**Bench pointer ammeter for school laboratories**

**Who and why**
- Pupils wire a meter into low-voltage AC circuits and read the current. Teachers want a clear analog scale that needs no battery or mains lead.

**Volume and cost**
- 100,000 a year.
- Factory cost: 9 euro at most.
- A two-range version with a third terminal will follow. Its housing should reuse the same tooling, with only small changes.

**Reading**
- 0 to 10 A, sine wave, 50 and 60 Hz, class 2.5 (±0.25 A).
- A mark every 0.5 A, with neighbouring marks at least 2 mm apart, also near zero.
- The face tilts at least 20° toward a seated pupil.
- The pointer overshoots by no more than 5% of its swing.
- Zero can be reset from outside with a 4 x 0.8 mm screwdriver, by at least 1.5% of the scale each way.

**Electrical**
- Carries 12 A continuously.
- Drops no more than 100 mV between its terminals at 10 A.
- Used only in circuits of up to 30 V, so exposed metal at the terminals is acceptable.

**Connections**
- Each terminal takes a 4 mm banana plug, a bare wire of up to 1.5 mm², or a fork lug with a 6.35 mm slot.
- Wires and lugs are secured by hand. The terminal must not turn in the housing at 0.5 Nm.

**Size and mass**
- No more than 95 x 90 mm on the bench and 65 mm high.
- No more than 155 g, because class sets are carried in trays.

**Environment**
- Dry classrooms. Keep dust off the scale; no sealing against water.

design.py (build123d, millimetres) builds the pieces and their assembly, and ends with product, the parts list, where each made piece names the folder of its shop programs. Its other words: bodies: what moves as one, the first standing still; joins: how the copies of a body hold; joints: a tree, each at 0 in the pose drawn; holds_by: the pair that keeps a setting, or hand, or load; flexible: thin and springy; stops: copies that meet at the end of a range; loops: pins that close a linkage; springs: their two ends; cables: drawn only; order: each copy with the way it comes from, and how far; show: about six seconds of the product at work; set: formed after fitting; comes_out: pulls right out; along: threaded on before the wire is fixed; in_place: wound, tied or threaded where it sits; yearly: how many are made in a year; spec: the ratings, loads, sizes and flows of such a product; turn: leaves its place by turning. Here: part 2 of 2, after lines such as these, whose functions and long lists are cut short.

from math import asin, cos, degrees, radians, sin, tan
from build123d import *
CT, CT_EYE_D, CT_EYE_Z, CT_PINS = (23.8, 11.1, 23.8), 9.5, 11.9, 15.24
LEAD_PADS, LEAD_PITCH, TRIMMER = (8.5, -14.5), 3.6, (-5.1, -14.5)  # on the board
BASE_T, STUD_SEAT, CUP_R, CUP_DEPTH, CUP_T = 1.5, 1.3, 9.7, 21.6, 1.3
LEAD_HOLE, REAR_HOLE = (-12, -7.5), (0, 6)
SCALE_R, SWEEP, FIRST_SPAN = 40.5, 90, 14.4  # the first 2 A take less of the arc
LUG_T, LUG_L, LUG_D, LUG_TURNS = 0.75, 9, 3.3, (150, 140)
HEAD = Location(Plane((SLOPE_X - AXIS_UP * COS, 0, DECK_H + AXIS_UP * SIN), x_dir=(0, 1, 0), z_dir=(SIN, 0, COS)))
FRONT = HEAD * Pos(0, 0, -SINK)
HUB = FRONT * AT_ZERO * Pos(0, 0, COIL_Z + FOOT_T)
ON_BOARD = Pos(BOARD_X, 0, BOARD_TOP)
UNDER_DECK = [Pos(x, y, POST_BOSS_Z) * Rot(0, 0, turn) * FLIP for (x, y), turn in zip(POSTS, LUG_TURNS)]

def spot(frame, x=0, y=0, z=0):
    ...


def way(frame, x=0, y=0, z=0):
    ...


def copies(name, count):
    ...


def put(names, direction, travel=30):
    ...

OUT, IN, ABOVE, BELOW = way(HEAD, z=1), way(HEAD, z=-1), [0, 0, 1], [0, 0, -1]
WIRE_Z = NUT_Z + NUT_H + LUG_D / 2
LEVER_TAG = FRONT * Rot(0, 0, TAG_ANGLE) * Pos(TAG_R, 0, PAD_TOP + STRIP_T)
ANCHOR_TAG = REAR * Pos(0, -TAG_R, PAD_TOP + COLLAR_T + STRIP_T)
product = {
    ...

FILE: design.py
    "cables": [  # the thin leads are cemented into the head base, and long enough to be soldered before the board is screwed in
        {"d": 2.8, "finish": "red plastic", "through": [  # the one-turn primary, 1.5 mm2
            ["case", spot(UNDER_DECK[1], LUG_L, 0, WIRE_Z), way(UNDER_DECK[1], x=1)], ["case", [48, 15, 14], [-1, 0, 0.3]], ["case", [25, 14.5, 21], [-1, 0, 0]],
            ["case", spot(ON_BOARD, 0, CT[1] / 2, CT_EYE_Z), [0, -1, 0]], ["case", spot(ON_BOARD, 0, -CT[1] / 2, CT_EYE_Z), [0, -1, 0]],
            ["case", [25, -14.5, 21], [1, 0, 0]], ["case", [42, -21, 15], [1, -0.4, -0.5]], ["case", spot(UNDER_DECK[0], LUG_L, 0, WIRE_Z), way(UNDER_DECK[0], x=-1)]]},
        {"d": 0.9, "finish": "red plastic", "through": [
            ["lever", spot(LEVER_TAG), way(LEVER_TAG, 1, 0, 0.3)], ["case", spot(HEAD, *LEAD_HOLE, BASE_T), IN], ["case", spot(HEAD, *LEAD_HOLE, -4), IN],
            ["case", [55, -17, 10], [0, -0.5, -1]], ["case", [45, -23, 5], [-1, 0, 0]], ["case", [30, -17, 14], [-1, 0.5, 0.3]],
            ["case", spot(ON_BOARD, *LEAD_PADS), BELOW]]},  # from the zero lever to the board's plus
        {"d": 0.9, "finish": "black plastic", "through": [
            ["case", spot(ANCHOR_TAG), IN], ["case", spot(HEAD, *REAR_HOLE, -CUP_DEPTH - CUP_T), IN], ["case", [34, -9, 5], [0.5, -1, 0]],
            ["case", [40, -15, 8], [0, 0, 1]], ["case", [30, -13, 15], [-1, 0.3, 0]],
            ["case", spot(ON_BOARD, LEAD_PADS[0], LEAD_PADS[1] + LEAD_PITCH), BELOW]]},  # from the rear anchor to its minus
    ],
    "order": [
        {"group": "core", "steps": [{"put": ["Magnet-1"]}, put("Pole piece-1", way(HEAD, y=1)), put("Pole piece-2", way(HEAD, y=-1))]},
        {"group": "front staff", "steps": [
            {"put": ["Pivot base-1"]}, put("Pivot-1", OUT), put("Pointer-1", OUT), put("Hairspring-1", OUT),
            put("Balance weight-1", way(HUB, y=-1)), put("Side weight-1", way(HUB, x=-1)), put("Side weight-2", way(HUB, x=1))]},
        {"group": "rear staff", "steps": [{"put": ["Pivot base-2"]}, put("Pivot-2", IN), put("Hairspring-2", IN)]},
        {"group": "coil", "steps": [
            {"put": ["Coil former-1"]}, {"put": ["Winding-1"], "in_place": "wound"},
            put("@front staff", OUT), put("@rear staff", IN),  # a jig holds both pivots in line while the glue sets
            put("@core", way(HUB, x=1))]},  # a fixture holds the core in the coil until the frame takes both
        {"group": "movement", "steps": [
            {"put": ["Frame-1"]}, {**put("@coil", way(HEAD, y=1)), "turn": {"at": spot(FRONT), "axis": IN, "angle": SWEEP / 2}},
            put("Jewel screw-1", OUT), put("Jewel screw-2", IN), put("Zero lever-1", OUT), put("Wave washer-1", OUT), put("Lock nut-1", OUT),
            put("Shoulder washer-1", IN), put("Rear anchor-1", IN), put("Nylon washer-1", IN), put("Lock nut-2", IN), put("Yoke-1", IN)]},
        {"group": "cover", "steps": [{"put": ["Cover-1"]}, put("Zero button-1", OUT)]},
        {"group": "board", "steps": [{"put": ["Board-1"]}, put("Current transformer-1", ABOVE)]},
        {"group": "black knob", "steps": [{"put": ["Knob insert-1"]}, put("Black knob-1", ABOVE)]},
        {"group": "red knob", "steps": [{"put": ["Knob insert-2"]}, put("Red knob-1", ABOVE)]},
        {"put": ["Case-1"]}, put("Head base-1", OUT), put(copies("Head stud", 4), OUT), put(copies("Head washer", 4), IN, 12), put(copies("Head nut", 4), IN, 12),
        put("Dial-1", OUT), put(copies("Pointer stop", 2), OUT), put(copies("Dial screw", 2), OUT),
        put("@movement", OUT), put(copies("Frame screw", 2), OUT),  # its two leads are fed through the head base first
        put(copies("Post", 2), ABOVE), put(copies("Post washer", 2), BELOW), put(copies("Spring washer", 2), BELOW), put(copies("Post nut", 2), BELOW),
        put("@board", BELOW, 35), put(copies("Board screw", 2), BELOW),  # the primary is threaded and the leads are soldered first
        put(copies("Lug", 2), BELOW), put(["Post nut-3", "Post nut-4"], BELOW),
        put("@cover", OUT), put(copies("Cover screw", 2), OUT),
        put("Bottom plate-1", BELOW), put(copies("Bottom screw", 4), BELOW),
        put("@black knob", ABOVE), put("@red knob", ABOVE),
    ],
    "show": [
        {"move": {"zero": -90, "pointer": 3.1}, "seconds": 0.5}, {"move": {"zero": 0, "pointer": 0}, "seconds": 0.5},
        {"move": {"black knob": 1080, "red knob": 1080}, "seconds": 0.8}, {"move": {"black knob": 0, "red knob": 0}, "seconds": 0.8},
        {"move": {"pointer": 52.4}, "seconds": 0.6}, {"move": {"pointer": 52}, "seconds": 0.7}, {"move": {"pointer": SWEEP}, "seconds": 1}, {"move": {"pointer": 0}, "seconds": 1.2},
    ],
    "spec": {"size": [84, 80, 58], "grams": 137, "mates": [["Post-1", "M6x0.75"], ["Post-2", "M6x0.75"]],
             "loads": [{"joint": name, "newton_metres": 0.5} for name in ("black knob", "red knob")]},
}
